**Hand-over after the visit: wrist-axis motor for a robot arm**

The customer builds small jointed-arm robots. One wrist axis is driven by a dry toothed belt, and it needs an AC servo motor with a holding brake and a resolver. They expect to take 20,000 a year.

**Performance**
- 0.8 N m at 6,000 rpm and 4.15 N m peak, with no fan or coolant.
- Rotor inertia at most 1 kg cm². Cogging at most 0.02 N m, because the wrist also moves slowly.
- With power off, it holds 1.5 N m.
- Belt pull is 300 N, 15 mm in front of the flange face. Bearing life is at least 15,000 h at rated speed.

**What it fits**
- The arm has a bore for a 60 j6 spigot, at most 3 mm high, and four M6 screws on a 75 mm circle with 11 mm washers.
- The pulley has a DIN 5480 hub, 10 x 0.75 x 30 x 12. It seats level with the flange face and is held by an M4 end screw. The shaft ends 23 mm in front of the face.
- Two arm cables, power and signal, have M23 x 1 coupling nuts. Depending on the arm, each leaves toward the shaft end or toward the rear, and this is set by hand on site.
- The cabinet runs on 400 V mains with a 600 V link. It gives 3 A lasting and 6 A peak, 24 V for the brake, and 7 V at 10 kHz for the resolver. It reads a KTY84 temperature sensor, which must have protective separation from the mains side.
- Phase sequence U, V, W turns the shaft clockwise seen from the drive end (IEC 60034-8).

**Room and surroundings**
- Body within 80 mm square and 200 mm behind the flange face. Connectors may rise on one side to 95 mm from the shaft axis.
- At most 3.5 kg.
- IP64, -15 to 40 °C, mounted any way up.

**Design reasoning**

**What the wrist asks of the motor**

Rated output is 0.8 N m × 628 rad/s = 503 W. The belt pull sets the shaft end and the front bearing. The 80 mm square sets the stator, and the 200 mm length has to hold motor, brake and resolver in a row. Positions below are measured from the flange face.

**Fitting three machines into 200 mm**

1. *Order along the shaft.* From the front I place the bearing, motor, brake, rear bearing and resolver. The brake could sit behind the rear bearing instead. That bearing would then stand about 90 mm back, and the belt would load the front bearing with 300 × 105/75.5 = 417 N. With the brake between the bearings the span is 114 mm and the load is 300 × 143.5/114 = 378 N. The tail then carries only the resolver.

2. *Three housings and a cover.* A one-piece tube would lose 168 mm × tan 0.6° = 1.8 mm a side to draft, and the brake's seat would lie at the bottom of a deep bore. I split it into a front housing for the stator, a middle one for the brake and rear bearing, and a rear one for the resolver. The body is 72 mm square with rounded notches along its corners.

**Torque from a 38 mm rotor**

3. *Winding.* Distributed coils would cross each other at the ends and take up length. I use nine tooth coils with six poles, so the end turns stand only 7.6 mm out of the pack. The stator is 64 mm across, with a 39.6 mm bore and a length of 40 mm.
   - Shear at the rotor surface is T/(2 × volume): 0.8/(2 × 45.4 cm³) = 9 kPa rated and 46 kPa at peak.
   - Each phase has 3 × 92 turns of 0.375 mm wire. 276 × 119 mm = 32.8 m gives about 5.1 ohms.
   - I estimate 47 V per 1,000 rpm. At 6,000 rpm that is 282 V, or 399 V at the crest, which is below the 600 V link.

4. *Rotor.* Twelve neodymium magnets are glued on a laminated hexagonal core under a 0.3 mm glass band, with 0.5 mm of air outside it. At 6,000 rpm the magnets load the band with 0.091 kg × 0.017 m × 628²/2π = 97 N, or 8 MPa over 12 mm². Windows in the core cut inertia.

5. *Cogging.* Nine slots and six poles cog 18 times a turn, every 20°. The rear half of the rotor is set 10° from the front half, so the two halves oppose each other. Crowned magnets reduce the rest.

6. *Holding the stator.* The bonded pack is ground to a shrink fit of at most 0.08 mm. A housing heated to 150 °C grows about 0.18 mm, so the pack drops in. At 100 °C the aluminium gives back about 0.05 mm, which is nearly all of the smallest fit. An M3 set screw in a groove of the pack therefore secures it against turning. At peak torque it takes 4.15 N m/0.031 m = 134 N, or 30 MPa of shear over its 4.5 mm² core.

**A shaft with no play and no shims**

7. *Bearings.* A 6202 at the front floats against a 90 N wave spring. A 6201 at the rear locates the shaft. With the spring's thrust the front bearing carries an equivalent 390 N. At a catalogue rating of 7.65 kN its life is (7,650/390)³ = 7,500 million turns, or about 21,000 h.

8. *One clamped stack.* A single M4 screw in the shaft's tail clamps resolver rotor, spacer, bearing ring and brake hub against one shoulder. The brake body bears on the same bearing's outer ring, so the brake's 0.2 mm gap follows from the parts and needs no setting.

9. *Shaft end.* The shaft is C45 steel. Its weakest section is the 8.1 mm neck behind the spline. Bending is 300 × 15/52 mm³ = 86 MPa. With 40 MPa of torsion at peak torque the combined stress is 110 MPa, before the notch effect of the fillet. Notch factors of about 1.7 in bending and 1.5 in torsion raise it to about 180 MPa. C45 endures some 280 MPa in rotating bending, so the neck carries the belt pull.

10. *Brake and resolver.* The brake is a bought permanent-magnet type of 1.9 N m. The resolver is frameless, size 15, and sits straight on the shaft without a coupling.

**Keeping water out and leads away from the rotor**

11. *Seals.* An O-ring seals the front joint, and a second one seals the floating bearing's seat. Flat gaskets seal both faces of the rear housing, squeezed from 1.5 to 1.2 mm between metal stops. With the shaft pointing up, water can stand on the front bearing's own seals, so a radial lip seal of 15 x 26 x 7 mm closes the hub in front of them. Its lip faces out and runs at 628 × 7.45 mm = 4.7 m/s, below the 6 m/s or so that a greased lip takes. Four drains empty the flange recess, one for each way up with the shaft level.

12. *Connectors.* Fixed angled receptacles would suit only one cable direction. I use two M23 receptacles that swivel through 270° (power) and 320° (signal), set 31 mm apart sideways so that plugs can pass each other.

13. *Leads.* Phase leads run from the power receptacle to a ring board behind the stator, which links the coils. A moulded sleeve keeps them off the turning parts, and tape lashes them to it. The KTY84 has a double sleeve and doubly insulated leads. An earth lug has its own screw below the power receptacle.

**Making 20,000 a year**

- Front housing and cover: pressure die-cast A380. The front is turned at both ends for its seats.
- Middle and rear housings: gravity die-cast A356, which suits their heavy tops under the receptacles. Seats and pads are machined.
- Stator and rotor sheets: stamped from 0.5 mm electrical steel and bonded.
- End insulators and lead guard: moulded in PPS-GF40.
- Shaft: turned, milled, hobbed, induction hardened at the spline and under the lip seal, and ground.
- Balance rings and spacer: turned. Resolver clamp and washer: stamped.
- Gaskets: die-cut from NBR sheet. Ring board: four-layer FR4.
- Bought: magnets, wire, slot liners and wedges, bearings, brake, resolver, sensor, receptacles, lip seal, O-rings and screws.

**Assembly and service**

1. Bond and grind the stator pack. Add liners and insulators, wind, fit wedges, solder on the ring board, add sensor and guard, lash the leads and varnish.
2. Press the front ring, keyed half packs and rear ring on the shaft. Glue and band the magnets, magnetise and balance. Add the front bearing and brake hub.
3. Put the rear bearing and brake body into the middle housing, then press the rotor home.
4. Shrink the stator into the front housing and lock it. Add spring and O-ring, and close with four M4 x 60 screws. Press the greased lip seal into the hub, over a sleeve on the shaft.
5. Add spacer, rear housing and resolver. Turn the resolver's stator to its electrical zero and clamp it.
6. Fit earth lug and receptacles, crimp the pins, close the cover and test.

Taking off the cover gives access to the resolver and the shaft's end screw. The shrunk-in stator is not a service part.

**Check against the brief**

| Target | Verdict |
|---|---|
| 0.8 N m at 6,000 rpm, no fan | To be tested. Copper loss is 3 × 1.4² × 5.1 = 30 W with a cold winding, and the lip seal adds about 19 W, so the arm must take some heat through the flange. Iron loss at 300 Hz and the brake's 9 W come on top; the winding's temperature has to be calculated with all four, and the buyer asked how much heat the arm can take |
| 4.15 N m peak within 6 A | Missed by 0.03 N m: estimated 4.15 N m with the magnets at 100 °C, less the lip seal's drag, as noted below; to be tested |
| Inertia at most 1 kg cm² | Estimated 0.81; to be tested |
| Cogging at most 0.02 N m | Estimated 0.01; to be tested |
| Hold 1.5 N m | Met at the brake's rated 1.9 N m; to be tested hot |
| Bearings 15,000 h | Met by calculation, 21,000 h; grease life to be tested |
| Spigot, screws, washers | Met: 60 j6, 2.5 mm high; slots for M6 from the 75 mm circle outward; 5.9 mm of room round each screw's axis, where the washer needs 5.5 mm |
| Pulley hub, M4, 23 mm | Sizes met; the spline's fit in a standard hub, with the play noted below, is to be tested |
| M23 x 1, either direction | Met: from the shaft end, power turns 180° and signal up to 275°, so both reach the rear |
| Cabinet supplies, KTY84 separation, rotation | Met by design: 1.4 A rated of the 3 A, brake 24 V, resolver 7 V at 10 kHz, KTY84 doubly insulated; insulation and rotation to be tested |
| 80 mm square, 200 mm, 95 mm | Met: 72 mm wide, 76 mm high with the connector pads; 179.4 mm long, or 196 mm with the signal connector turned to the rear; 82 mm |
| 3.5 kg | Met, 3.1 kg |
| IP64, -15 to 40 °C | To be tested, also with the shaft pointing up; the front housing's stress at -15 °C is open, see below |

**Weak spots I accept, except the peak torque and the front housing's stress**

- The front housing is only about 2.1 mm thick under its notches. At -15 °C the shrink fit gives about 0.102/64 × 71,000 = 113 MPa on average, and I estimate up to 155 MPa locally. That leaves little margin in A380, which yields at about 160 MPa, so the housing isn't shown to hold. It needs a thicker wall under the notches or a smaller greatest fit with closer tolerances, so that the smallest fit stays as it is, and the stress recalculated, before tooling is ordered.
- The spline's teeth are 0.02 mm thinner than nominal. That alone gives about a quarter of a degree of play in a standard hub.
- The lip seal drags. I estimate 10 N of lip load × 0.4 × 7.45 mm = 0.03 N m, or 19 W at rated speed, and that leaves 4.12 N m of peak torque with hot magnets. Stronger magnets or more turns have to be worked out against cogging and the link voltage before release; the model doesn't have them yet. A dry belt brings the lip no oil, so its heat and wear at 6,000 rpm have to be tested, and its stick at low speed too.
- Leads are crimped straight to the receptacle pins, so changing a receptacle means crimping again.
- With plugs fitted, one cable can block part of the other's swing.

design.py (build123d, millimetres) builds the pieces and their assembly, and ends with product, the parts list, where each made piece names the folder of its shop programs. Its other words: bodies: what moves as one, the first standing still; joins: how the copies of a body hold; joints: a tree, each at 0 in the pose drawn; holds_by: the pair that keeps a setting, or hand, or load; stops: copies that meet at the end of a range; cables: drawn only; order: each copy with the way it comes from, and how far; show: about six seconds of the product at work; stands: false if it is held, hung or bolted down; mounted: what a wall, door or bench holds; part_of: the larger machine; in_place: wound, tied or threaded where it sits; yearly: how many are made in a year; spec: the ratings, loads, sizes and flows of such a product; drives: what moves each axis; tolerances: datums, sizes and fits that matter, by piece. Part 1 of 2:

FILE: design.py
"""AC servo motor for a robot's wrist: 6 poles, 0.8 N m at 6,000 rpm, with holding brake and resolver.

Pieces on the motor's axis are built with Z along the shaft (toward its end), Y up and X to the far side.
Receptacle parts are built with Z up from their pad and X along the barrel."""
import math
from functools import cache

from build123d import *


# Body
HALF = 36                       # shaft height, half the square
FLAT = 21                       # half the width of each flat
NOTCH_R = 12.5
EDGE_R, BLEND_R = 2, 1.5
DRAFT = 0.6                     # outside of the housings
CORE_DRAFT = 1.5
POCKET_DRAFT = 3.5
STOCK, POUR_STOCK = 0.4, 1      # left for machining on pressure and on gravity die castings
PILOT_PLAY, REAR_PILOT_PLAY = 0.07, 0.03        # off the diameter of each pilot
LEAD = 0.5                      # lead-in chamfers
FRONT_L, MIDDLE_L, REAR_L = 75.5, 61, 32
GASKET_T, GASKET_GAP = 1.5, 1.2         # NBR of 50 Shore A, squeezed 20% between metal stops
GASKET_BAND, GASKET_PAD = 3, 4.5        # width of the housing gasket, and round the screw recesses
PAD_Y = 40                      # receptacle pads above the axis
MIDDLE_Z = -FRONT_L
REAR_Z = MIDDLE_Z - MIDDLE_L - GASKET_GAP
COVER_Z = REAR_Z - REAR_L - GASKET_GAP

# Flange, IM B5: spigot 60 j6, M6 screws on a 75 mm circle
FLANGE_T, FLANGE_CORNER = 8, 7
SPIGOT_D, SPIGOT_H = 60, 2.5
BOLT_CIRCLE, SLOT_W, SLOT_TRAVEL = 75, 6.5, 3.5
RECESS_D, RECESS_DEPTH = 53, 7
HUB_D, HUB_BORE, HUB_Z = 39, 26, -1
SHAFT_SEAL_L = 7                # lip seal 15 x 26 x 7, level with the hub's face
DRAIN_D, DRAIN_SINK, DRAIN_Z = 3.3, 4.5, -4
RELIEF_Z, RELIEF_R = -24, 5.9   # room for washers ISO 7092, 11 across
RELIEF_AT = BOLT_CIRCLE / math.sqrt(8) - RELIEF_R       # the reliefs' walls, from the axis
RELIEF_DRAFT = 4                # all at the reliefs' rear end: the screws' small seats are cast square to the shaft
FIELD_Z, FIELD_DEPTH = -23, 0.3
FLANGE_POCKET_D, FLANGE_POCKET_Z, DRAIN_RIB = 56.4, -3, 7
PLATE_L, PLATE_W, PLATE_T, PLATE_Z = 40, 25, 0.2, -48.5

# Sealed bearings 6202-2RS and 6201-2RS
FRONT_BEARING = (15, 35, 11)    # bore, outside, width
REAR_BEARING = (12, 32, 10)
FRONT_RING_D, REAR_RING_D = 21.4, 18.4
FRONT_BEARING_Z = -9            # its front face
SPRING_ROOM, SPRING_T = 1.5, 0.5
BEARING_ORING = (FRONT_BEARING[1], 1.5)     # seals the floating seat and keeps the ring from creeping
FRONT_JOURNAL_Z = FRONT_BEARING_Z - FRONT_BEARING[2] / 2
FRONT_WALL_Z, FRONT_BOSS_D, FRONT_BOSS_Z = -11, 42, -19
SHOULDER_D, SHOULDER_T = 27, 3
REAR_BEARING_Z = MIDDLE_Z - MIDDLE_L + SHOULDER_T + REAR_BEARING[2]
CLAMP_GAP = 1                   # room behind clamped parts, so that the screws bear on the stack

# Stator
STATOR_D, STATOR_BORE = 64, 39.6
SHRINK_FIT = 0.08               # at most; the bonded pack is ground to it, so that the housing still grips at rated temperature
SHEET_T, SHEETS = 0.5, 80       # each pack is made up to its length within 0.3, by a sheet more or less
STACK_L = SHEETS * SHEET_T
STACK_Z = -29                   # front face of both stacks
SLOTS = 9
PITCH = 360 / SLOTS
TOOTH_W, TOOTH_TIP, TOOTH_ROOT, SLOT_MOUTH = 6.5, 21, 26, 2.2
PIN_R, PIN_D = 27.3, 2
LOCK_ANGLE, LOCK_R, LOCK_W, LOCK_L = 2 * PITCH, 30.3, 3.2, 5      # a set screw in a groove behind a tooth clocks and secures the pack
LINER_T, LINER_R = 0.25, 0.3
LINER_OVER = 2.8                # beyond the pack at both ends: 3 mm of creepage from wire to iron
CAP_D, CAP_BORE, CAP_T, CAP_H, CAP_FLANGE_H = 57.6, 39.8, 3.2, 9.5, 7.5
PEG_D, PEG_H, PIN_H = 1.6, 4, 2.4
SENSOR_D, SENSOR_L, SENSOR_R, SENSOR_ANGLE, SENSOR_HOLE = 3, 10, 26, 140, 3.1
COIL_IN, COIL_OUT = 3.3, 4.4    # depth of the winding at the tooth's tip and at its root
TAIL_R, TAIL_ANGLE, TAIL_D = 25.6, 9, 0.8
WINDING_ROOM_D, BAY_D, BAY_ANGLE = 59.6, 62.4, 36
BOARD_D, BOARD_BORE, BOARD_T = 58.2, 40.4, 1.6
BOARD_Z = STACK_Z - STACK_L - CAP_H
TAIL_HOLE, FEED_HOLE, PEG_HOLE = 1.0, 1.3, 1.8
FEEDS = (20, 60, 100)           # where the leads U, V and W enter the board
PEGS = (0, 160, 200)            # uneven, so that sheets, insulators, board and guard fit one way
GUARD_D, GUARD_WALL, GUARD_L, GUARD_LIFT, FOOT_W = 49.6, 1.1, 21, 2.5, 3.6
PHASE_LEAD_D, SENSOR_LEAD_D, TAPE_W, TAPE_T = 1.6, 1.3, 3, 0.25

# Rotor
POLES = 6
CORE_FLAT, CORE_BORE, NIB_D, BAND_T = 15, 16, 36.6, 0.3
MAGNET_D, MAGNET_W, MAGNET_L = 38, 16, 19.8
CROWN_R, SKEW = 14, 10          # crowned poles, and half a cogging period between the rotor's halves: 0.01 N m of cogging
VOID_D, VOID_BORE, VOID_R = 24.4, 19, 1     # windows that lighten the core
VOIDS = ((22, 85), (95, 161))   # on each side of the keyway; they leave more iron beside it than opposite, which balances it
RING_D, RING_T = 28, 3
KEY_W, KEY_L, KEY_DEPTH = 5, 32, 3      # DIN 6885 A
PRESS_FIT, PACK_FIT, HUB_FIT, JOURNAL_FIT = 0.04, 0.02, 0.025, 0.01     # interference of the rings (s6), the keyed packs, the brake hub (p5) and the bearings (k6)

# Shaft: involute spline DIN 5480 W 10 x 0.75 x 30 x 12; centre holes DIN 332 D M4
SHAFT_OUT, SPLINE_SIZE, MODULE, FLANK_ANGLE, TEETH = 23, 10, 0.75, 30, 12
SPLINE_D, ROOT_D = SPLINE_SIZE - 0.2 * MODULE, SPLINE_SIZE - 2.4 * MODULE
PROFILE_SHIFT = (SPLINE_SIZE - MODULE * (TEETH + 1.1)) / 2
FLANK_PLAY = 0.02
TOOTH_T = math.pi * MODULE / 2 + 2 * PROFILE_SHIFT * math.tan(math.radians(FLANK_ANGLE)) - FLANK_PLAY       # 1.26 on the pitch circle
RUN_OUT_D, SPLINE_FILLET = 8.1, 0.9     # a hub's teeth pass the neck, and its chamfer clears the fillet, which ends within 10 across
SPLINE_FROM = 7.5               # a hob of 20 mm that stops here clears the collar; the neck is longer for it
COLLAR_D, SHOULDER_SHAFT_D, NECK_D, HUB_SEAT_D, TAIL_SEAT_D = 14.9, 19, 15, 13, 9.5
HUB_SEAT_L, SPACER_D = 12, 16

# Middle housing
PILOT_L, PILOT_BORE, MOUTH_Z = 5, 59.2, -9      # bored to clear the ring board
ORING = (61, 1.5)
ORING_GLAND, ORING_GROOVE_W, ORING_Z = 1.2, 2, 2.2      # 20% squeeze
ORING_GROOVE_D, BEARING_GROOVE_D = STATOR_D - 2 * ORING_GLAND, FRONT_BEARING[1] + 2 * ORING_GLAND
TIE_AT, TIE_L = (31.5, 16.5), 60
TIE_SEAT_Z = -53.5
TIE_RECESS = (27.5, 10.5, 4)    # its two walls from the axis, and its radius
BLOCK_X, BLOCK_L, BLOCK_H = 33, 33, 8
BEARING_PROUD = 3               # the rear bearing stands out of its seat and centres the brake
FLOOR_Z = REAR_BEARING_Z - BEARING_PROUD - MIDDLE_Z
POCKET_R, POCKET_D, POCKET_DEPTH = 23, 8, 6.5
WINDOW_R, WINDOW_ANGLE = 24.4, 150      # the sensor's leads pass both end walls here
EARTH_OFF, LEDGE_OFF, LEDGE_Y = 6.5, 2.5, 31
LUG_T, LUG_BARREL_AT, LUG_H = 0.8, (5.2, -1.6), 6.5

# Brake
BRAKE_D, BRAKE_L, BRAKE_GAP, ARMATURE_T, LEAF_T, BRAKE_FLANGE_T = 48, 21, 0.2, 3, 0.5, 3
BRAKE_HUB_D, BRAKE_HUB_L = 17.6, 29.5
BRAKE_SCREW_R, BRAKE_SCREW_SINK = 21, 4
BRAKE_SCREWS = (60, 180, 300)
BRAKE_SKIRT, ARMATURE_D = BEARING_PROUD - CLAMP_GAP, 45     # the skirt stays clear of the housing's cast floor
BRAKE_PIN_D, BRAKE_PIN_L, BRAKE_PIN_R, BRAKE_PIN_ANGLE = 3, 3.5, 21.5, 270

# Rear housing and resolver (size 15)
REAR_WALL, REAR_ROOM_D, REAR_PILOT_L, REAR_BORE = 4, 59, 2.5, 22
SPOT_D, SPOT_Z = 6, -3.5        # spot faces for its screws
REAR_SCREW_R, REAR_SCREWS = 24, (0, 120, 240)
RESOLVER_D, RESOLVER_L, RESOLVER_BORE, RESOLVER_Z = 37, 16, 21, -5
RESOLVER_BOSS_D, RESOLVER_BOSS_Z = 41, -14
CLAMP_R, CLAMP_T, CLAMP_BORE, CLAMP_D, CLAMP_EAR_D = 23, 3, 34, 44, 10      # its screws take 0.4 N m
CLAMP_SCREWS = (60, 180, 300)
WASHER_D, WASHER_T = 14, 3
LAND_D = 54                     # centres the gasket, and limits its squeeze
NOTCH_AT, NOTCH_D = (0, 27), 6  # takes the gasket's nose

# Cover
COVER_T, DOME_H, DOME_HALF, DOME_BLEND, COVER_WALL = 4.5, 4, 26, 0.8, 2.8
COVER_SCREW_AT = (31, 14.5)
LIP_D, LIP_H, LIP_T, LIP_ROOT = 57.6, 3, 2.5, 0.6
STOP_D = 6.5                    # bosses round the screws set the gasket's squeeze

# Receptacles, size 1: thread M23 x 1, base 28 square with screws 22.6 apart
POWER_AT, SIGNAL_AT = (16, -92.5), (-15, REAR_Z - REAR_L / 2)        # X and Z of the swivels
PORT_D = 22
BASE_W, BASE_SCREWS, BASE_SEAT, BASE_CONE, BASE_H, BASE_NECK_D = 28, 22.6, 5, 10, 13, 25.4
ELBOW_D, ELBOW_BORE, BARREL_Z, HOOD_X = 26.6, 16.5, 27.5, 22.5
SPINE_X, CREST_Z, HOOD_SCREW_X = -14.5, 42, -11.6
SEAL_D, SEAL_BORE, SEAL_DEPTH, SEAL_SQUEEZE = 19.9, 17.5, 1.2, 0.3      # profile seal in the mitre
TONGUE_TIP, TONGUE_W, TONGUE_Z, TONGUE_T = 16, 7, 15.5, 1.8             # the hood hooks under it
CODE_W, CODE_H, CODE_ANGLE = 2, 1.3, -36    # coding key: the plug goes on one way only
PIN_SINK, EARTH_LEAD = 4, 1.2               # the crimps lie this deep in their insert; the earth pin makes first
LEAF_X, LEAF_L, LEAF_W = 17.5, 8, 2         # earth spring
CHEEK_X, CHEEK_W, CHEEK_H = 10.5, 8, 10     # a flat on each side of the hood
BARREL_D, BARREL_BORE, INSERT_D, INSERT_FROM, INSERT_TO = 23, 20, 17.5, 9, 29
POWER_TIP, SIGNAL_TIP = 40.5, 42
THREAD_X, POWER_TURNS, SIGNAL_TURNS = 29, 7, 11
LUG = 10                        # half the angle of a stop lug
POWER_RANGE, SIGNAL_RANGE = (-90, 180), (-275, 45)
POWER_PINS = [(0, 0)] + [(5.7, 72 * k) for k in range(5)]     # radius, angle; the last is earth
SIGNAL_PINS = [(6.2, 40 * k + 10) for k in range(9)] + [(2.4, 120 * k + 90) for k in range(3)]

# Screws: head diameter and height, pitch, tap drill, clearance hole
SCREWS = {2: (3.8, 2, 0.4, 1.6, 2.4), 3: (5.5, 3, 0.5, 2.5, 3.4), 4: (7, 4, 0.7, 3.3, 4.5)}
TIE_THREAD, COVER_THREAD, PAD_THREAD, REAR_THREAD, CLAMP_THREAD, EARTH_THREAD, END_THREAD, BRAKE_THREAD = 8, 8, 6.5, 6.5, 7.5, 6, 10.5, 10.5
CORNERS = ((1, 1), (-1, 1), (-1, -1), (1, -1))


def tan(degrees):
    return math.tan(math.radians(degrees))


def polar(r, degrees):
    return r * math.cos(math.radians(degrees)), r * math.sin(math.radians(degrees))


def turned_by(point, degrees):
    c, s = polar(1, degrees)
    return point[0] * c - point[1] * s, point[0] * s + point[1] * c


TIES = [turned_by(TIE_AT, 90 * k) for k in range(4)]
COVER_SCREWS = [(sx * COVER_SCREW_AT[0], sy * COVER_SCREW_AT[1]) for sx, sy in CORNERS]
PAD_SCREWS = [(sx * BASE_SCREWS / 2, sy * BASE_SCREWS / 2) for sx, sy in CORNERS]


def level(z):
    return Plane.XY.offset(z)


def pad_plane(at, housing_z, y=PAD_Y):
    """A receptacle's pad in its housing: x along the shaft, z up."""
    return Plane(origin=(at[0], y, at[1] - housing_z), x_dir=(0, 0, 1), z_dir=(0, 1, 0))


def lock_plane(r):
    """Square to the stator's set screw, at the middle of the pack."""
    return Plane(origin=(*polar(r, LOCK_ANGLE), STACK_Z - STACK_L / 2), x_dir=(0, 0, 1), z_dir=(*polar(1, LOCK_ANGLE), 0))


def half_section(points, plane=Plane.XZ):
    """A closed outline of (radius, z) to revolve; a third number rounds that corner."""
    with BuildSketch(plane) as section:
        with BuildLine():
            Polyline(*[p[:2] for p in points], close=True)
        make_face()
        for x, y, radius in [p for p in points if len(p) == 3]:
            fillet(section.vertices().sort_by_distance((x, y, 0))[0], radius)
    return section.sketch


def discs(plane, d, places=((0, 0),)):
    with BuildSketch(plane) as sketch:
        with Locations(*places):
            Circle(d / 2)
    return sketch.sketch


def annulus(plane, outer, inner):
    with BuildSketch(plane) as sketch:
        Circle(outer / 2)
        Circle(inner / 2, mode=Mode.SUBTRACT)
    return sketch.sketch


def sector(plane, outer, inner, first, last, corner=0):
    with BuildSketch(plane) as sketch:
        with BuildLine():
            a, b = CenterArc((0, 0), outer / 2, first, last - first), CenterArc((0, 0), inner / 2, first, last - first)
            Line(a @ 0, b @ 0)
            Line(a @ 1, b @ 1)
        make_face()
        if corner:
            fillet(sketch.vertices(), corner)
    return sketch.sketch


def cast_spigot(d, z, height, angle, root):
    """A drafted round that rises from the face at z, with a radius at its root."""
    with BuildPart() as spigot:
        rim = d / 2 + root
        revolve(half_section([(0, z - 1), (rim, z - 1), (rim, z), (d / 2, z, root), (d / 2 - height * tan(angle), z + height), (0, z + height)]), Axis.Z)
    return spigot.part


def drilled_depth(size, thread):
    """Full-diameter depth of the tap drill's hole: two pitches past the thread."""
    return thread + 2 * SCREWS[size][2]


@cache
def tapped(size, thread):
    """A blind tapped hole, from z = 0 down, with its drill's point."""
    core, deep = SCREWS[size][3] / 2, drilled_depth(size, thread)
    with BuildPart() as hole:
        revolve(half_section([(0, 0), (size / 2, 0), (size / 2, -thread), (core, -thread), (core, -deep), (0, -deep - core * tan(20))]), Axis.Z)
    return hole.part


def facing_back(z, places):
    """Places on a face that looks toward the cover."""
    return [Location((x, y, z), (180, 0, 0)) for x, y in places]


def cross(plane, top=HALF, inset=0, notches=CORNERS):
    """The body's section: a square with a round notch in its corners."""
    with BuildSketch(plane) as sketch:
        with Locations((0, (top - HALF) / 2)):
            Rectangle(2 * (HALF - inset), top + HALF - 2 * inset)
        with Locations(*[(sx * (FLAT - inset + HALF / 2), sy * (FLAT - inset + HALF / 2)) for sx, sy in notches]):
            RectangleRounded(HALF, HALF, NOTCH_R + inset, mode=Mode.SUBTRACT)
        rim = [v for v in sketch.vertices() if abs(v.X) > HALF - inset - 0.01 or v.Y > top - inset - 0.01 or v.Y < inset - HALF + 0.01]
        fillet(rim, max(EDGE_R - inset, 1))
    return sketch.sketch


def drafted(sketch, plane, first, last, angle):
    """A sketch on plane drawn from first to last along the normal; it has its true size on the plane and narrows by angle toward last."""
    way = plane.z_dir * math.copysign(1, last - first)
    with BuildPart() as prism:
        extrude(sketch.moved(Pos(plane.z_dir * first)), amount=abs(last - first), dir=way)
        draft([f for f in prism.faces() if abs(f.normal_at().dot(way)) < 0.01], Plane(plane.origin, z_dir=way), angle)
    return prism.part


def drafted_body(length, front=0, **shape):
    return drafted(cross(Plane.XY, **shape), Plane.XY, front, -length, DRAFT)


# ---------------------------------------------------------------- housings

def relief_end():
    """The rear end of the screw reliefs."""
    return Plane(origin=(0, FLAT, RELIEF_Z + 0.3), z_dir=(0, tan(RELIEF_DRAFT), 1))


@cache
def screw_relief():
    """Room for a mounting screw's head and washer behind the flange, drawn out upward by a slide."""
    corner, far = RELIEF_AT, HALF + 4
    with BuildPart() as relief:
        with BuildSketch(level(RELIEF_Z - 2)) as section:
            Polygon((corner + 0.3, corner), (far, corner), (far, far), (corner + 0.3 - (far - corner) * tan(3), far), align=None)
            fillet(section.vertices().sort_by_distance((0, 0, 0))[0], RELIEF_R)
        extrude(amount=-RELIEF_Z - FLANGE_T + 2)
        split(bisect_by=relief_end(), keep=Keep.TOP)
        mirror(about=Plane.YZ)
        mirror(about=Plane.XZ)
    return relief.part


@cache
def flange():
    with BuildSketch() as outline:
        Rectangle(2 * HALF, 2 * HALF)
        chamfer(outline.vertices(), FLANGE_CORNER)
        fillet(outline.vertices(), BLEND_R)
    return drafted(outline.sketch, Plane.XY, STOCK, -FLANGE_T, DRAFT)


@cache
def front_casting():
    seat_z, end_z = FRONT_BEARING_Z + SPRING_ROOM, -FRONT_L - STOCK
    stator_r, bearing_r, hub_r = STATOR_D / 2 - 0.25, FRONT_BEARING[1] / 2 - 0.3, HUB_BORE / 2 - 0.3
    with BuildPart() as casting:
        add(drafted_body(-end_z, STOCK))
        add(screw_relief(), mode=Mode.SUBTRACT)
        add(flange())
        # sunk field for the rating plate
        with BuildSketch(Plane(origin=(0, HALF - FIELD_DEPTH + FIELD_Z * tan(DRAFT), FIELD_Z), x_dir=(1, 0, 0), z_dir=(0, 1, -tan(DRAFT)))):
            Rectangle(2 * HALF, FRONT_L, align=(Align.CENTER, Align.MIN))
        extrude(amount=2, mode=Mode.SUBTRACT)
        add(cast_spigot(SPIGOT_D + 2.5 * STOCK, STOCK, SPIGOT_H, POCKET_DRAFT, 0.6))
        # recess round the hub
        top = SPIGOT_H + STOCK
        recess = half_section([(0, top), (RECESS_D / 2, top), (RECESS_D / 2 - 0.8, -RECESS_DEPTH, 1), (HUB_D / 2 + 0.5, -RECESS_DEPTH, 1), (HUB_D / 2, HUB_Z + STOCK),
                               (hub_r, HUB_Z + STOCK), (hub_r - 0.4, seat_z - STOCK), (0, seat_z - STOCK)])
        revolve(recess, Axis.Z, mode=Mode.SUBTRACT)
        # stator bore, room for the end turns, bearing boss
        room = half_section([(0, seat_z - STOCK), (bearing_r - 0.5, seat_z - STOCK), (bearing_r, FRONT_BOSS_Z), (FRONT_BOSS_D / 2, FRONT_BOSS_Z),
                             (FRONT_BOSS_D / 2 + 0.6, FRONT_WALL_Z, 1.5), (WINDING_ROOM_D / 2 - 0.7, FRONT_WALL_Z, 1.5), (WINDING_ROOM_D / 2, STACK_Z - STOCK),
                             (stator_r - (STACK_Z - end_z) * tan(DRAFT), STACK_Z - STOCK), (stator_r, end_z), (0, end_z)])
        revolve(room, Axis.Z, mode=Mode.SUBTRACT)
        # bays between the stator's four rests, and pockets in the flange beside each drain
        with BuildPart(mode=Mode.PRIVATE) as bay:
            add(drafted(sector(level(STACK_Z - STOCK), BAY_D, RECESS_D - 2, -BAY_ANGLE, BAY_ANGLE, 1.5), level(STACK_Z - STOCK), 0, FRONT_WALL_Z - STACK_Z + STOCK, 1))
            for first, last in ((DRAIN_RIB, BAY_ANGLE - 3), (3 - BAY_ANGLE, -DRAIN_RIB)):
                add(drafted(sector(level(FRONT_WALL_Z), BAY_D - 0.7, FLANGE_POCKET_D, first, last, 1), level(FRONT_WALL_Z), 0, FLANGE_POCKET_Z - FRONT_WALL_Z, 2.5))
        with PolarLocations(0, 4):
            add(bay.part, mode=Mode.SUBTRACT)
    return casting.part


def make_front_housing():
    seat_z, far = FRONT_BEARING_Z + SPRING_ROOM, 2 * HALF
    stator_r, bearing_r, hub_r, spigot_r = STATOR_D / 2, FRONT_BEARING[1] / 2, HUB_BORE / 2, SPIGOT_D / 2
    with BuildPart() as housing:
        add(front_casting())
        # flange face, spigot and hub
        revolve(half_section([(far, 0), (spigot_r, 0), (spigot_r, SPIGOT_H - LEAD), (spigot_r - LEAD, SPIGOT_H), (HUB_D / 2 + 2, SPIGOT_H), (HUB_D / 2 + 2, HUB_Z),
                              (hub_r + LEAD, HUB_Z), (hub_r, HUB_Z - LEAD), (hub_r, seat_z - 1), (0, seat_z - 1), (0, 5), (far, 5)]), Axis.Z, mode=Mode.SUBTRACT)
        # joint face, stator seat and bearing seat
        revolve(half_section([(far, -FRONT_L), (stator_r + LEAD, -FRONT_L), (stator_r, -FRONT_L + 2 * LEAD), (stator_r, STACK_Z), (bearing_r + LEAD, STACK_Z),
                              (bearing_r + LEAD, FRONT_BOSS_Z), (bearing_r, FRONT_BOSS_Z + LEAD), (bearing_r, seat_z), (0, seat_z), (0, -FRONT_L - 2), (far, -FRONT_L - 2)]),
                Axis.Z, mode=Mode.SUBTRACT)
        extrude(discs(level(FRONT_JOURNAL_Z), BEARING_GROOVE_D), amount=ORING_GROOVE_W / 2, both=True, mode=Mode.SUBTRACT)
        for plane, width, deep, taper in ((level(0), SLOT_W, FLANGE_T + 0.5, 0), (level(0), SLOT_W + 2 * LEAD, LEAD, 45)):
            with BuildSketch(plane):
                with PolarLocations((BOLT_CIRCLE + SLOT_TRAVEL) / 2, 4, 45):
                    SlotCenterToCenter(SLOT_TRAVEL, width)
            extrude(amount=-deep, taper=taper, mode=Mode.SUBTRACT)
        for k in range(4):      # drains of the recess, one for each way up
            with Locations(Plane(origin=(*polar(HALF, 90 * k), DRAIN_Z), z_dir=(*polar(1, 90 * k), 0))):
                CounterSinkHole(DRAIN_D / 2, DRAIN_SINK / 2, HALF - RECESS_D / 2 + 2.5, 90)
        extrude(discs(lock_plane(LOCK_R), 3), amount=2 * LOCK_L, mode=Mode.SUBTRACT)      # tapped M3, under the rating plate
        with Locations(*facing_back(-FRONT_L, TIES)):
            add(tapped(4, TIE_THREAD), mode=Mode.SUBTRACT)
    return housing.part


def receptacle_pad(at, housing_z):
    """A level seat for a receptacle on the drafted top, with its stock."""
    plane = pad_plane(at, housing_z)
    with BuildSketch(plane) as seat:
        RectangleRounded(BASE_W + 0.4, BASE_W + 0.4, EDGE_R)
    return drafted(seat.sketch, plane, -1, POUR_STOCK, 10)


@cache
def power_port():
    """The opening under the power receptacle, with a ledge for the earth screw."""
    with BuildPart() as port:
        seat = pad_plane(POWER_AT, MIDDLE_Z, PAD_Y + 1)
        extrude(discs(seat, PORT_D + 0.1), amount=-(PAD_Y + 1 - LEDGE_Y), taper=2.5)
        ledge = pad_plane(POWER_AT, MIDDLE_Z, LEDGE_Y)
        with BuildSketch(ledge, mode=Mode.PRIVATE) as passage:
            Circle(PORT_D / 2 - 1)
            with Locations((0, LEDGE_OFF)):
                Rectangle(PORT_D, PORT_D, align=(Align.CENTER, Align.MIN), mode=Mode.SUBTRACT)
            fillet(passage.vertices().filter_by(lambda v: v.Y > 1), 2)
        add(drafted(passage.sketch, ledge, 0, -12, POCKET_DRAFT))
    return port.part


@cache
def middle_casting():
    end_z, mouth, room_r = -MIDDLE_L - POUR_STOCK, PILOT_L + POUR_STOCK, PILOT_BORE / 2 - POUR_STOCK
    bearing_r, shoulder_r, shoulder_z = REAR_BEARING[1] / 2 - POUR_STOCK, SHOULDER_D / 2 - POUR_STOCK, -MIDDLE_L + SHOULDER_T + POUR_STOCK
    with BuildPart() as casting:
        add(drafted_body(-end_z, POUR_STOCK, top=PAD_Y))
        # block that carries the power receptacle; its far side falls back into the notch
        block = [(0, FLAT - 4), (FLAT + 3, FLAT - 4), (BLOCK_X, PAD_Y - BLOCK_H, EDGE_R), (BLOCK_X, PAD_Y, EDGE_R), (0, PAD_Y)]
        add(drafted(half_section(block, Plane.XY), Plane.XY, POUR_STOCK, -BLOCK_L, DRAFT))
        add(receptacle_pad(POWER_AT, MIDDLE_Z))
        add(cast_spigot(STATOR_D + 2.4 * POUR_STOCK, POUR_STOCK, PILOT_L, 2.5, 1.5))
        # room for brake and bearing
        room = half_section([(0, mouth), (room_r, mouth), (room_r - (mouth - FLOOR_Z) * tan(CORE_DRAFT), FLOOR_Z, 1.5), (bearing_r, FLOOR_Z),
                             (bearing_r - 0.3, shoulder_z, 0.8), (shoulder_r - 0.3, shoulder_z), (shoulder_r, end_z), (0, end_z)])
        revolve(room, Axis.Z, mode=Mode.SUBTRACT)
        add(power_port(), mode=Mode.SUBTRACT)
        # recesses for the heads of the housing screws
        wall, side, radius = TIE_RECESS
        with BuildSketch(level(TIE_SEAT_Z), mode=Mode.PRIVATE) as recesses:
            with PolarLocations(0, 4):
                with Locations((wall + 10, side + 8)):
                    RectangleRounded(20, 16, radius)
        for recess in recesses.sketch.faces():
            add(drafted(recess, level(TIE_SEAT_Z), 0, end_z - TIE_SEAT_Z, -POCKET_DRAFT), mode=Mode.SUBTRACT)
        # cored pockets, the window and seats for the brake screws in the end wall
        extrude(discs(level(end_z), POCKET_D, [polar(POCKET_R, a) for a in range(30, 360, 60) if a != WINDOW_ANGLE]), amount=POCKET_DEPTH + POUR_STOCK, taper=POCKET_DRAFT, mode=Mode.SUBTRACT)
        extrude(discs(level(end_z), POCKET_D - 1, [polar(WINDOW_R, WINDOW_ANGLE)]), amount=FLOOR_Z - end_z + 1.5, taper=POCKET_DRAFT, mode=Mode.SUBTRACT)
        extrude(discs(level(end_z), POCKET_D, [polar(BRAKE_SCREW_R, a) for a in BRAKE_SCREWS]), amount=BRAKE_SCREW_SINK + POUR_STOCK, taper=5, mode=Mode.SUBTRACT)
    return casting.part


def make_middle_housing():
    far, pilot_r, bearing_r, shoulder_r, shoulder_z = 2 * HALF, (STATOR_D - PILOT_PLAY) / 2, REAR_BEARING[1] / 2, SHOULDER_D / 2, -MIDDLE_L + SHOULDER_T
    groove = (ORING_Z - ORING_GROOVE_W / 2, ORING_Z + ORING_GROOVE_W / 2)
    with BuildPart() as housing:
        add(middle_casting())
        # joint face and pilot with its O-ring groove
        revolve(half_section([(far, 0), (pilot_r, 0), (pilot_r, groove[0]), (ORING_GROOVE_D / 2, groove[0]), (ORING_GROOVE_D / 2, groove[1]), (pilot_r, groove[1]),
                              (pilot_r, PILOT_L - LEAD), (pilot_r - LEAD, PILOT_L), (PILOT_BORE / 2 + LEAD, PILOT_L), (PILOT_BORE / 2, PILOT_L - LEAD), (PILOT_BORE / 2, MOUTH_Z),
                              (0, MOUTH_Z), (0, PILOT_L + 2), (far, PILOT_L + 2)]), Axis.Z, mode=Mode.SUBTRACT)
        # bearing seat, pilot bore for the rear housing and rear face
        revolve(half_section([(0, FLOOR_Z), (bearing_r + LEAD, FLOOR_Z), (bearing_r, FLOOR_Z - LEAD), (bearing_r, shoulder_z), (shoulder_r, shoulder_z), (shoulder_r, EDGE - MIDDLE_L),
                              (shoulder_r + EDGE, -MIDDLE_L), (far, -MIDDLE_L), (far, -MIDDLE_L - 2), (0, -MIDDLE_L - 2)]), Axis.Z, mode=Mode.SUBTRACT)
        seat = pad_plane(POWER_AT, MIDDLE_Z)
        extrude(discs(seat, 2 * BASE_W), amount=2, mode=Mode.SUBTRACT)
        with Locations(*[seat.location * Pos(*p) for p in PAD_SCREWS]):
            add(tapped(3, PAD_THREAD), mode=Mode.SUBTRACT)
        with Locations(pad_plane(POWER_AT, MIDDLE_Z, LEDGE_Y).location * Pos(0, EARTH_OFF)):
            add(tapped(3, EARTH_THREAD), mode=Mode.SUBTRACT)
        extrude(discs(level(0), SCREWS[4][4], TIES), amount=TIE_SEAT_Z, mode=Mode.SUBTRACT)
        brake_holes = [polar(BRAKE_SCREW_R, a) for a in BRAKE_SCREWS] + [polar(BRAKE_PIN_R, BRAKE_PIN_ANGLE)]
        extrude(discs(level(FLOOR_Z), SCREWS[3][4], brake_holes), amount=-MIDDLE_L - FLOOR_Z, mode=Mode.SUBTRACT)
        with Locations(*facing_back(-MIDDLE_L, [polar(REAR_SCREW_R, a) for a in REAR_SCREWS])):
            add(tapped(3, REAR_THREAD), mode=Mode.SUBTRACT)
    return housing.part


@cache
def signal_port():
    """The opening under the signal receptacle."""
    with BuildPart() as port:
        extrude(discs(pad_plane(SIGNAL_AT, REAR_Z, PAD_Y + 1), PORT_D + 0.1), amount=-23, taper=2.5)
    return port.part


CLAMP_BOSS_Z = RESOLVER_Z - RESOLVER_L + CLAMP_GAP


@cache
def rear_casting():
    end_z, land_z = -REAR_L - POUR_STOCK, GASKET_GAP + POUR_STOCK
    seat_r, room_r = RESOLVER_D / 2 - POUR_STOCK, REAR_ROOM_D / 2
    with BuildPart() as casting:
        add(drafted_body(-end_z, POUR_STOCK, top=PAD_Y, notches=((1, 1), (-1, -1), (1, -1))))
        fillet(casting.edges().group_by(Axis.Z)[0], BLEND_R)
        add(receptacle_pad(SIGNAL_AT, REAR_Z))
        # land and pilot
        extrude(discs(level(POUR_STOCK), LAND_D + 2.5 * POUR_STOCK), amount=GASKET_GAP, taper=5)
        add(cast_spigot(SHOULDER_D + 2.4 * POUR_STOCK, land_z, REAR_PILOT_L, POCKET_DRAFT, 1.5))
        extrude(discs(level(land_z), NOTCH_D, [NOTCH_AT]), amount=-land_z - 0.4, taper=8, mode=Mode.SUBTRACT)
        # resolver chamber
        room = half_section([(0, -REAR_WALL), (room_r - (REAR_L - REAR_WALL) * tan(1.8), -REAR_WALL, 1.5), (room_r, end_z), (0, end_z)])
        revolve(room, Axis.Z, mode=Mode.SUBTRACT)
        add(signal_port(), mode=Mode.SUBTRACT)
        extrude(discs(level(RESOLVER_BOSS_Z), RESOLVER_BOSS_D), amount=-REAR_WALL - RESOLVER_BOSS_Z, taper=-2)
        for angle in CLAMP_SCREWS:
            with BuildSketch(level(CLAMP_BOSS_Z)):
                with Locations(polar(CLAMP_R + 3.5, angle)):
                    SlotCenterToCenter(7, 6.5, rotation=angle)
            extrude(amount=-REAR_WALL - CLAMP_BOSS_Z, taper=-2.5)
        revolve(half_section([(0, land_z + REAR_PILOT_L), (REAR_BORE / 2, land_z + REAR_PILOT_L), (REAR_BORE / 2 - 0.4, RESOLVER_Z + 2), (seat_r - 1.7, RESOLVER_Z + 2),
                              (seat_r - 1.5, RESOLVER_Z - POUR_STOCK), (seat_r - 0.5, RESOLVER_Z - POUR_STOCK), (seat_r, RESOLVER_BOSS_Z), (0, RESOLVER_BOSS_Z)]), Axis.Z, mode=Mode.SUBTRACT)
        extrude(discs(level(land_z), 6.5, [polar(WINDOW_R, WINDOW_ANGLE)]), amount=-REAR_WALL - land_z, taper=5, mode=Mode.SUBTRACT)
    return casting.part


def make_rear_housing():
    far, pilot_r, seat_r, tip = 2 * HALF, (SHOULDER_D - REAR_PILOT_PLAY) / 2, RESOLVER_D / 2, GASKET_GAP + REAR_PILOT_L
    with BuildPart() as housing:
        add(rear_casting())
        # gasket face, the land that limits its squeeze, pilot, resolver seat and rear face
        revolve(half_section([(far, 0), (LAND_D / 2, 0), (LAND_D / 2, GASKET_GAP), (pilot_r, GASKET_GAP), (pilot_r, tip - LEAD), (pilot_r - LEAD, tip), (0, tip), (0, tip + 2),
                              (far, tip + 2)]), Axis.Z, mode=Mode.SUBTRACT)
        revolve(half_section([(0, RESOLVER_Z), (seat_r, RESOLVER_Z), (seat_r, RESOLVER_BOSS_Z + LEAD), (seat_r + LEAD, RESOLVER_BOSS_Z), (0, RESOLVER_BOSS_Z)]), Axis.Z, mode=Mode.SUBTRACT)
        extrude(discs(level(-REAR_L), 2 * far), amount=-2, mode=Mode.SUBTRACT)
        seat = pad_plane(SIGNAL_AT, REAR_Z)
        extrude(discs(seat, 2 * BASE_W), amount=2, mode=Mode.SUBTRACT)
        with Locations(*[seat.location * Pos(*p) for p in PAD_SCREWS]):
            add(tapped(3, PAD_THREAD), mode=Mode.SUBTRACT)
        with Locations(*facing_back(-REAR_L, COVER_SCREWS)):
            add(tapped(4, COVER_THREAD), mode=Mode.SUBTRACT)
        with Locations(*facing_back(CLAMP_BOSS_Z, [polar(CLAMP_R, a) for a in CLAMP_SCREWS])):
            add(tapped(3, CLAMP_THREAD), mode=Mode.SUBTRACT)
        places = [polar(REAR_SCREW_R, a) for a in REAR_SCREWS]
        extrude(discs(level(GASKET_GAP), SCREWS[3][4], places), amount=SPOT_Z - GASKET_GAP, mode=Mode.SUBTRACT)
        extrude(discs(level(SPOT_Z), SPOT_D, places), amount=-REAR_WALL - SPOT_Z, mode=Mode.SUBTRACT)
    return housing.part


COVER_INSET = REAR_L * tan(DRAFT)


@cache
def cover_casting():
    reach = math.hypot(HALF, FLAT)
    radius = (reach ** 2 + DOME_H ** 2) / (2 * DOME_H)
    crown = -COVER_T - DOME_H
    with BuildPart() as casting:
        deep = COVER_T + DOME_H + 1
        add(drafted(cross(Plane.XY, inset=COVER_INSET), Plane.XY, 0, -deep, 3))
        with BuildSketch(Plane.XZ):
            with BuildLine():
                arc = CenterArc((0, crown + radius), radius, -90, 12)
                Polyline(arc @ 1, ((arc @ 1).X, 1), (0, 1), arc @ 0)
            make_face()
        revolve(axis=Axis.Z, mode=Mode.INTERSECT)
        # flats for the screws
        with BuildSketch(Plane.XZ) as flats:
            Polygon((DOME_HALF + 0.6, -COVER_T), (DOME_HALF - 1.2, crown - 1), (HALF + 2, crown - 1), (HALF + 2, -COVER_T), align=None)
            fillet(flats.vertices().group_by(Axis.Y)[-1].sort_by(Axis.X)[0], 0.8)
            mirror(about=Plane.YZ)
        extrude(amount=HALF, both=True, mode=Mode.SUBTRACT)
        dome = casting.faces().filter_by(GeomType.SPHERE)[0]
        fillet(dome.edges().filter_by(lambda edge: all(v.Z > crown + 0.5 for v in edge.vertices())), DOME_BLEND)
        # locating lip and hollow
        add(cast_spigot(LIP_D, 0, LIP_H, 6, LIP_ROOT))
        extrude(discs(level(0), STOP_D, COVER_SCREWS), amount=GASKET_GAP, taper=5)
        inner = LIP_D / 2 - LIP_T
        with BuildSketch(Plane.XZ) as hollow:
            with BuildLine():
                arc = CenterArc((0, crown + radius), radius - COVER_WALL, -90, math.degrees(math.asin((inner - 3) / (radius - COVER_WALL))))
                Polyline(arc @ 1, (inner, 0), (inner + 0.3, LIP_H), (0, LIP_H), arc @ 0)
            make_face()
        revolve(axis=Axis.Z, mode=Mode.SUBTRACT)
    return casting.part


def make_cover():
    with BuildPart() as cover:
        add(cover_casting())
        extrude(discs(level(GASKET_GAP), SCREWS[4][4], COVER_SCREWS), amount=-GASKET_GAP - COVER_T, mode=Mode.SUBTRACT)
    return cover.part


def make_housing_gasket():
    """A narrow, unbroken band that passes inside the screw recesses and has room to spread, so that the screws draw the land home.
    Four pads centre it on the rear housing's land, and its nose lies in the notch."""
    wall, side, radius = TIE_RECESS
    with BuildPart() as gasket:
        extrude(cross(level(0), top=PAD_Y, inset=1), amount=GASKET_T)
        with BuildSketch():
            add(cross(level(0), top=PAD_Y, inset=1 + GASKET_BAND))
            with PolarLocations(0, 4):
                with Locations((wall - GASKET_PAD, side - GASKET_PAD)):
                    RectangleRounded(HALF, HALF, radius + GASKET_PAD, align=Align.MIN, mode=Mode.SUBTRACT)
            Circle(LAND_D / 2)
            SlotCenterPoint((0, PAD_Y), NOTCH_AT, NOTCH_D - 0.8, mode=Mode.SUBTRACT)
            offset(amount=-1)       # rounds the corners of its bays
            offset(amount=1)
        extrude(amount=GASKET_T, mode=Mode.SUBTRACT)
    return gasket.part


def make_cover_gasket():
    with BuildPart() as gasket:
        extrude(cross(level(0), inset=0.2), amount=GASKET_T)
        Hole(LIP_D / 2 + LIP_ROOT)
        with Locations(*COVER_SCREWS):
            Hole(STOP_D / 2)
    return gasket.part


def make_rating_plate():
    with BuildPart() as plate:
        with BuildSketch():
            RectangleRounded(PLATE_L, PLATE_W, 1.5)
        extrude(amount=PLATE_T)
    return plate.part


# ---------------------------------------------------------------- stator

SLOT_R = LINER_R + LINER_T


def both_sides(one):
    """Corners of a slot, from those of its first half and round to their images on the next tooth; the last lies on the slot's floor."""
    root = one[-1][0]
    return one + [(root, root * tan(PITCH / 2))] + [turned_by((u, -v), PITCH) for u, v in reversed(one)]


def slot_corners():
    """Corners of the slot between the teeth at 0 and at PITCH degrees, from one tooth's tip round to the other's."""
    lip = TOOTH_TIP * tan(PITCH / 2) - SLOT_MOUTH / 2 / math.cos(math.radians(PITCH / 2))
    return both_sides([(TOOTH_TIP, lip), (TOOTH_TIP, TOOTH_W / 2), (TOOTH_ROOT, TOOTH_W / 2)])


def slots(plane):
    """The nine slots with their mouths."""
    corners, inward = slot_corners(), Vector(*polar(-4, PITCH / 2))
    with BuildSketch() as slot:
        with BuildLine():
            Polyline(Vector(*corners[0]) + inward, *corners, Vector(*corners[-1]) + inward, close=True)
        make_face()
        fillet([slot.vertices().sort_by_distance((*c, 0))[0] for c in corners[1:-1]], SLOT_R)
    with BuildSketch(plane) as pattern:
        with PolarLocations(0, SLOTS):
            add(slot.sketch)
    return pattern.sketch


def make_stator_lamination(stock=0):
    with BuildPart() as sheet:
        with BuildSketch():
            Circle((STATOR_D + SHRINK_FIT + stock) / 2)
            with PolarLocations(LOCK_R + 2, 1, LOCK_ANGLE):
                RectangleRounded(4, LOCK_W, 0.3, mode=Mode.SUBTRACT)
            Circle(STATOR_BORE / 2, mode=Mode.SUBTRACT)
            add(slots(Plane.XY), mode=Mode.SUBTRACT)
            with Locations(*[polar(PIN_R, a) for a in PEGS]):
                Circle(PIN_D / 2, mode=Mode.SUBTRACT)
        extrude(amount=SHEET_T)
    return sheet.part


def coil_flank(u, off=0):
    """A point beside the coil's free flank, u along its tooth and off outside the wire."""
    slope = (COIL_OUT - COIL_IN) / (TOOTH_ROOT - TOOTH_TIP - 2 * LINER_T)
    return u, TOOTH_W / 2 + LINER_T + COIL_IN + (u - TOOTH_TIP - LINER_T) * slope + off * math.hypot(1, slope)


def make_slot_liner():
    """It lines the whole slot, tooth tips included. Its two flaps stand out of the mouth for winding, and are then folded back over the coils."""
    half = LINER_T / 2
    tip, side = TOOTH_TIP + half, TOOTH_W / 2 + half
    corners = both_sides([coil_flank(TOOTH_ROOT - 2 * LINER_T, half), coil_flank(tip, half), (tip, side), (TOOTH_ROOT - half, side)])
    with BuildPart() as liner:
        with BuildSketch(level(-LINER_OVER)):
            with BuildLine():
                FilletPolyline(*corners, radius=LINER_R + half)
            trace(line_width=LINER_T)
        extrude(amount=STACK_L + 2 * LINER_OVER, dir=(0, 0, 1))
    return liner.part


def make_slot_wedge():
    """A dovetailed strip between the liner's flaps: it shuts the slot and parts its two phases."""
    one = [coil_flank(u, LINER_T) for u in (TOOTH_TIP + 2 * LINER_T, TOOTH_ROOT - 2 * LINER_T)]
    with BuildPart() as wedge:
        with BuildSketch(level(-LINER_OVER)):
            Polygon(*one, *[turned_by((u, -v), PITCH) for u, v in reversed(one)], align=None)
        extrude(amount=STACK_L + 2 * LINER_OVER, dir=(0, 0, 1))
    return wedge.part


def make_end_insulator():
    with BuildPart() as cap:
        with BuildSketch():
            Circle(CAP_D / 2)
            Circle(CAP_BORE / 2, mode=Mode.SUBTRACT)
            add(slots(Plane.XY), mode=Mode.SUBTRACT)
        extrude(amount=CAP_T)
        # outer wall, which carries the board
        extrude(discs(level(CAP_T), CAP_D), amount=CAP_H - CAP_T, taper=0.8)
        with BuildSketch(level(CAP_T)) as room:
            RegularPolygon(TOOTH_ROOT, SLOTS, major_radius=False, rotation=PITCH / 2)
            fillet(room.vertices(), SLOT_R)
        extrude(amount=CAP_H - CAP_T, taper=-0.8, mode=Mode.SUBTRACT)
        # a flange on each tooth's tip keeps the coil out of the bore
        with BuildSketch(level(CAP_T)) as flanges:
            with PolarLocations(TOOTH_TIP, SLOTS):
                Rectangle(3, 2 * slot_corners()[0][1] - 2, align=(Align.MAX, Align.CENTER))
            Circle(CAP_BORE / 2, mode=Mode.SUBTRACT)
        extrude(amount=CAP_FLANGE_H - CAP_T, taper=0.8)
        places = [polar(PIN_R, a) for a in PEGS]
        extrude(discs(level(CAP_H), PEG_D, places), amount=PEG_H, taper=1)
        extrude(discs(level(0), PIN_D - 0.1, places), amount=-PIN_H, taper=1)
    return cap.part


def make_coil():
    """92 turns round one tooth, with its two tails; z = 0 is the stack's rear face. The winding needle passes between neighbours."""
    wide, long, corner = TOOTH_W + 2 * LINER_T, STACK_L + 2 * CAP_T, 0.4
    ends = [Plane(origin=(u, 0, STACK_L / 2), x_dir=(0, 1, 0), z_dir=(1, 0, 0)) for u in (TOOTH_TIP + LINER_T, TOOTH_ROOT - LINER_T)]
    with BuildPart() as coil:
        for plane, deep in zip(ends, (COIL_IN, COIL_OUT)):
            with BuildSketch(plane):
                RectangleRounded(wide + 2 * deep, long + 2 * deep, corner + deep)
        loft(ruled=True)
        with BuildSketch(ends[0]):
            RectangleRounded(wide, long, corner)
        extrude(amount=TOOTH_ROOT - TOOTH_TIP, mode=Mode.SUBTRACT)
        chamfer([e for f in coil.faces().filter_by(Axis.X) for w in f.inner_wires() for e in w.edges()], LINER_R)
        chamfer(coil.faces().sort_by(Axis.X)[0].outer_wire().edges(), LINER_R)
        extrude(discs(level(-CAP_T - 2), TAIL_D, [polar(TAIL_R, a) for a in (-TAIL_ANGLE, TAIL_ANGLE)]), amount=CAP_T + 2 - CAP_H - BOARD_T - 1)
    return coil.part


def make_ring_board():
    """Its underside lies on the rear insulator; it is turned over about X, so its angles run the other way."""
    with BuildPart() as board:
        extrude(annulus(level(0), BOARD_D, BOARD_BORE), amount=BOARD_T)
        for d, r, angles in ((TAIL_HOLE, TAIL_R, [PITCH * k + s * TAIL_ANGLE for k in range(SLOTS) for s in (-1, 1)]), (FEED_HOLE, TAIL_R, FEEDS),
                             (PEG_HOLE, PIN_R, PEGS), (SENSOR_HOLE, SENSOR_R, [SENSOR_ANGLE])):
            with Locations(*[polar(r, -a) for a in angles]):
                Hole(d / 2)
    return board.part


def make_sensor():
    """Its double sleeve runs on through the board, and its leads are doubly insulated: protective separation by solid insulation."""
    with BuildPart() as sensor:
        revolve(half_section([(0, 0), (SENSOR_D / 2, 0, 1), (SENSOR_D / 2, -SENSOR_L), (0, -SENSOR_L)]), Axis.Z)
    return sensor.part


def make_lead_guard():
    """A sleeve between the leads and all that turns. It stands on the ring board, on three feet over the insulator's pegs; z = 0 is the board."""
    r, bore, lean = GUARD_D / 2, GUARD_D / 2 - GUARD_WALL, (GUARD_L - GUARD_LIFT) * tan(DRAFT)
    with BuildPart() as guard:
        with BuildSketch(level(GUARD_LIFT)) as feet:
            for angle in PEGS:
                with Locations(polar(PIN_R - FOOT_W / 2, angle)):
                    SlotCenterToCenter(FOOT_W, FOOT_W, rotation=angle)
            Circle(bore + 0.2, mode=Mode.SUBTRACT)
        extrude(feet.sketch, amount=-GUARD_LIFT, taper=1)
        extrude(feet.sketch, amount=GUARD_WALL, taper=1)
        revolve(half_section([(bore, GUARD_LIFT), (r, GUARD_LIFT), (r - lean, GUARD_L), (bore - lean, GUARD_L)]), Axis.Z)
        extrude(discs(level(0), PEG_HOLE, [polar(PIN_R, a) for a in PEGS]), amount=GUARD_LIFT + GUARD_WALL, taper=1, mode=Mode.SUBTRACT)
    return guard.part


def make_lead_tie():
    """Glass tape that lashes the three phase leads and the sensor's pair to the guard, so that no pull or twist reaches their joints."""
    def loop(more):
        r = GUARD_D / 2 - 0.03 + more
        crests = [polar(GUARD_D / 2 + PHASE_LEAD_D + more, angle + side) for angle in (*FEEDS, SENSOR_ANGLE) for side in (-2.5, 2.5)]
        first, last = SENSOR_ANGLE + 23, FEEDS[0] + 360 - 23
        with BuildSketch() as outline:
            with BuildLine():
                arc = CenterArc((0, 0), r, first, last - first)
                Polyline(arc @ 1, *crests, arc @ 0)
            make_face()
        return outline.sketch

    with BuildPart() as tie:
        extrude(loop(TAPE_T), amount=TAPE_W)
        extrude(loop(0), amount=TAPE_W, mode=Mode.SUBTRACT)
    return tie.part


# ---------------------------------------------------------------- rotor

RING_Z = STACK_Z + RING_T       # the shoulder that the rotor pack stands on
HUB_FRONT_Z = REAR_BEARING_Z + BRAKE_HUB_L
SPACER_Z = REAR_BEARING_Z - REAR_BEARING[2]
RESOLVER_FRONT_Z = REAR_Z + RESOLVER_Z
SPACER_L, SPACER_BORE = SPACER_Z - RESOLVER_FRONT_Z, REAR_BEARING[0] + 0.1
SHAFT_END_Z = RESOLVER_FRONT_Z - RESOLVER_L + CLAMP_GAP
KEY_Z = STACK_Z - STACK_L / 2
KEY_FLOOR = CORE_BORE / 2 - KEY_DEPTH
# the turned outline, from the drive end back: (diameter, z of its rear end)
SHAFT_FRONT = [(COLLAR_D, FRONT_BEARING_Z + 0.5), (FRONT_BEARING[0] + JOURNAL_FIT, FRONT_BEARING_Z - FRONT_BEARING[2])]
SHAFT_REAR = [(CORE_BORE + PRESS_FIT, STACK_Z - STACK_L - RING_T - 1), (NECK_D, HUB_FRONT_Z), (HUB_SEAT_D + HUB_FIT, HUB_FRONT_Z - HUB_SEAT_L),
              (REAR_BEARING[0] + JOURNAL_FIT, RESOLVER_FRONT_Z + CLAMP_GAP), (TAIL_SEAT_D - 0.02, SHAFT_END_Z)]
EDGE = 0.3                      # chamfers on the shaft's steps
NOSE_L, NOSE_D, CENTRE_D = 1.8, 7.6, 5.5
RAMP_ANGLE = 20
NECK_Z = SPLINE_FROM - (ROOT_D - RUN_OUT_D) / 2 / tan(RAMP_ANGLE)
RAMP_Z = SPLINE_FROM + (SPLINE_D - ROOT_D) / 2 / tan(RAMP_ANGLE)


def shaft_steps():
    """(diameter, front, rear, chamfer) of each seat behind the shoulder; a low step is all chamfer."""
    starts, drops = [RING_Z] + [end for _, end in SHAFT_REAR], [(a[0] - b[0]) / 2 for a, b in zip(SHAFT_REAR, SHAFT_REAR[1:])] + [EDGE]
    return [(d, start, end, drop if drop < 2 * EDGE else EDGE) for (d, end), start, drop in zip(SHAFT_REAR, starts, drops)]

def tooth_space():
    """One gap of the spline, about +X."""
    pitch_r, alpha = MODULE * TEETH / 2, math.radians(FLANK_ANGLE)
    base_r, root_r = pitch_r * math.cos(alpha), ROOT_D / 2
    half_gap = (math.pi * MODULE - TOOTH_T) / 2 / pitch_r

    def flank(r):
        roll = math.acos(base_r / r)
        return polar(r, math.degrees(half_gap - (math.tan(alpha) - alpha) + math.tan(roll) - roll))

    points = [flank(r) for r in (root_r + 0.04, pitch_r + 0.1, SPLINE_D / 2 + 0.2)]
    other = [(x, -y) for x, y in points]
    with BuildSketch() as gap:
        with BuildLine():
            ThreePointArc(*points)
            ThreePointArc(*other)
            ThreePointArc(points[0], (root_r, 0), other[0])
            Line(points[-1], other[-1])
        make_face()
    return gap.sketch


def make_shaft():
    outline = [(0, SHAFT_OUT), (NOSE_D / 2, SHAFT_OUT), (SPLINE_D / 2, SHAFT_OUT - NOSE_L), (SPLINE_D / 2, RAMP_Z), (RUN_OUT_D / 2, NECK_Z), (RUN_OUT_D / 2, 0, SPLINE_FILLET),
               (COLLAR_D / 2 - EDGE, 0), (COLLAR_D / 2, -EDGE), (COLLAR_D / 2, SHAFT_FRONT[0][1] + EDGE), (SHAFT_FRONT[1][0] / 2, SHAFT_FRONT[0][1]),
               (SHAFT_FRONT[1][0] / 2, SHAFT_FRONT[1][1]), (SHOULDER_SHAFT_D / 2, SHAFT_FRONT[1][1]), (SHOULDER_SHAFT_D / 2, RING_Z)]
    for d, start, end, edge in shaft_steps():
        outline += [(d / 2, start), (d / 2, end + edge), (d / 2 - edge, end)]
    with BuildPart() as shaft:
        revolve(half_section([*dict.fromkeys((round(p[0], 4), *p[1:]) for p in outline), (0, SHAFT_END_Z)]), Axis.Z)
        with BuildSketch(Plane(origin=(KEY_FLOOR, 0, KEY_Z), x_dir=(0, 0, 1), z_dir=(1, 0, 0))):
            SlotOverall(KEY_L, KEY_W)
        extrude(amount=KEY_W, mode=Mode.SUBTRACT)
        with BuildSketch(level(NECK_Z)):
            with PolarLocations(0, TEETH):
                add(tooth_space())
        extrude(amount=SHAFT_OUT - NECK_Z, dir=(0, 0, 1), mode=Mode.SUBTRACT)
        with Locations(Pos(0, 0, SHAFT_OUT), *facing_back(SHAFT_END_Z, [(0, 0)])):
            add(tapped(4, END_THREAD), mode=Mode.SUBTRACT)
            CounterSinkHole(1, CENTRE_D / 2, 4, 60)
    return shaft.part


def make_key():
    with BuildPart() as key:
        with BuildSketch():
            SlotOverall(KEY_L, KEY_W)
        extrude(amount=KEY_W)
    return key.part


def make_rotor_lamination():
    """The magnets' seats stand half the skew off the keyway; the rear pack goes on turned over."""
    nib = CORE_FLAT + 0.8
    with BuildPart() as sheet:
        with BuildSketch() as outline:
            RegularPolygon(nib, POLES, major_radius=False, rotation=180 / POLES + SKEW / 2)
            Circle(NIB_D / 2, mode=Mode.INTERSECT)
            with PolarLocations(CORE_FLAT, POLES, SKEW / 2):        # a seat for each magnet, between nibs
                Rectangle(2, MAGNET_W + 0.2, align=(Align.MIN, Align.CENTER), mode=Mode.SUBTRACT)
            Circle((CORE_BORE + PRESS_FIT - PACK_FIT) / 2, mode=Mode.SUBTRACT)
            Rectangle(KEY_FLOOR + KEY_W + 0.3, KEY_W + 0.05, align=(Align.MIN, Align.CENTER), mode=Mode.SUBTRACT)
            fillet(outline.vertices().filter_by(lambda v: abs(v.X - KEY_FLOOR - KEY_W - 0.3) < 0.01 and abs(v.Y) < KEY_W), 0.3)
            for first, last in VOIDS:
                add(sector(Plane.XY, VOID_D, VOID_BORE, first, last, VOID_R), mode=Mode.SUBTRACT)
                add(sector(Plane.XY, VOID_D, VOID_BORE, -last, -first, VOID_R), mode=Mode.SUBTRACT)
        extrude(amount=SHEET_T)
    return sheet.part


def make_balance_ring():
    # each rotor's rings get their own balancing holes, which are left out
    with BuildPart() as ring:
        r, bore = RING_D / 2, CORE_BORE / 2
        revolve(half_section([(bore, 0), (r, 0), (r, RING_T - EDGE), (r - EDGE, RING_T), (bore + LEAD, RING_T), (bore, RING_T - LEAD)]), Axis.Z)
    return ring.part


def make_magnet():
    """Oriented along X, and glued on unmagnetised."""
    with BuildPart() as magnet:
        with BuildSketch():
            with Locations((MAGNET_D / 2 - CROWN_R, 0)):
                Circle(CROWN_R)
            with Locations((CORE_FLAT, 0)):
                Rectangle(MAGNET_D, MAGNET_W, align=(Align.MIN, Align.CENTER), mode=Mode.INTERSECT)
        extrude(amount=MAGNET_L)
    return magnet.part


# each magnet's distance from the rear face of the packs, and its angle
MAGNET_PLACES = [(z, side * SKEW / 2 + 360 / POLES * k) for z, side in ((STACK_L / 2 - MAGNET_L, -1), (STACK_L / 2, 1)) for k in range(POLES)]


def tube(outer, inner, length):
    with BuildPart() as part:
        extrude(annulus(level(0), outer, inner), amount=length)
    return part.part


def make_band():
    """Glass tape, turned to size; its resin fills the hollows beside the crowns."""
    magnet = make_magnet()
    with BuildPart() as band:
        extrude(annulus(level(0), MAGNET_D + 2 * BAND_T, NIB_D + 0.4), amount=STACK_L)
        with Locations(*[Location((0, 0, z), (0, 0, angle)) for z, angle in MAGNET_PLACES]):
            add(magnet, mode=Mode.SUBTRACT)
    return band.part


# ---------------------------------------------------------------- bearings, brake and resolver

def ball_track(ring_d, width, play=0):
    """The room that the balls sweep; it sinks into the inner ring's groove."""
    with BuildPart() as track:
        with Locations((0, 0, width / 2)):
            Torus(ring_d / 2 + 2.2, 3 + play)
    return track.part


def inner_ring(bearing, ring_d):
    r, w = bearing[0] / 2, bearing[2]
    with BuildPart() as ring:
        revolve(half_section([(r + EDGE, 0), (ring_d / 2, 0), (ring_d / 2, w), (r + EDGE, w), (r, w - EDGE), (r, EDGE)]), Axis.Z)
        add(ball_track(ring_d, w, 0.02), mode=Mode.SUBTRACT)
    return ring.part


def outer_ring(bearing, ring_d):
    """With both seals, which lie a little below the faces and run on the inner ring, and the balls as one ring"""
    r, w, inner = bearing[1] / 2, bearing[2], ring_d / 2 + 0.02
    with BuildPart() as ring:
        revolve(half_section([(inner, 0.4), (r - 3, 0.4), (r - 3, 0), (r - EDGE, 0), (r, EDGE), (r, w - EDGE), (r - EDGE, w), (r - 3, w), (r - 3, w - 0.4), (inner, w - 0.4)]), Axis.Z)
        add(ball_track(ring_d, w))
    return ring.part


def make_wave_spring():
    """Three waves, drawn a tenth into the faces that it presses apart."""
    swing = (SPRING_ROOM + 0.2 - SPRING_T) / 2
    with BuildPart() as spring:
        rims = [Edge.make_spline([Vector(*polar(d / 2, a), swing * (1 + math.cos(math.radians(3 * a))) - 0.1) for a in range(0, 360, 10)], periodic=True)
                for d in (FRONT_BEARING[1] - 0.4, FRONT_BEARING[1] - 6)]
        add(Solid.extrude(Face.make_surface_from_curves(*rims), (0, 0, SPRING_T)))
    return spring.part


def make_shaft_seal():
    """z = 0 faces the bearing, and the lip looks out. It is drawn in one with its steel ring and garter spring, and just clear of the shaft."""
    r, lip, w = (HUB_BORE + PRESS_FIT) / 2, COLLAR_D / 2 + 0.02, SHAFT_SEAL_L
    with BuildPart() as seal:
        revolve(half_section([(lip + 0.8, 0), (r - LEAD, 0), (r, LEAD), (r, w), (r - 1.5, w), (r - 1.5, 1.5), (lip + 2.2, 1.5), (lip + 2.2, w - 1.5), (lip + 0.6, w - 1.5),
                              (lip, w - 2.3), (lip + 0.8, w - 3.3)]), Axis.Z)
    return seal.part
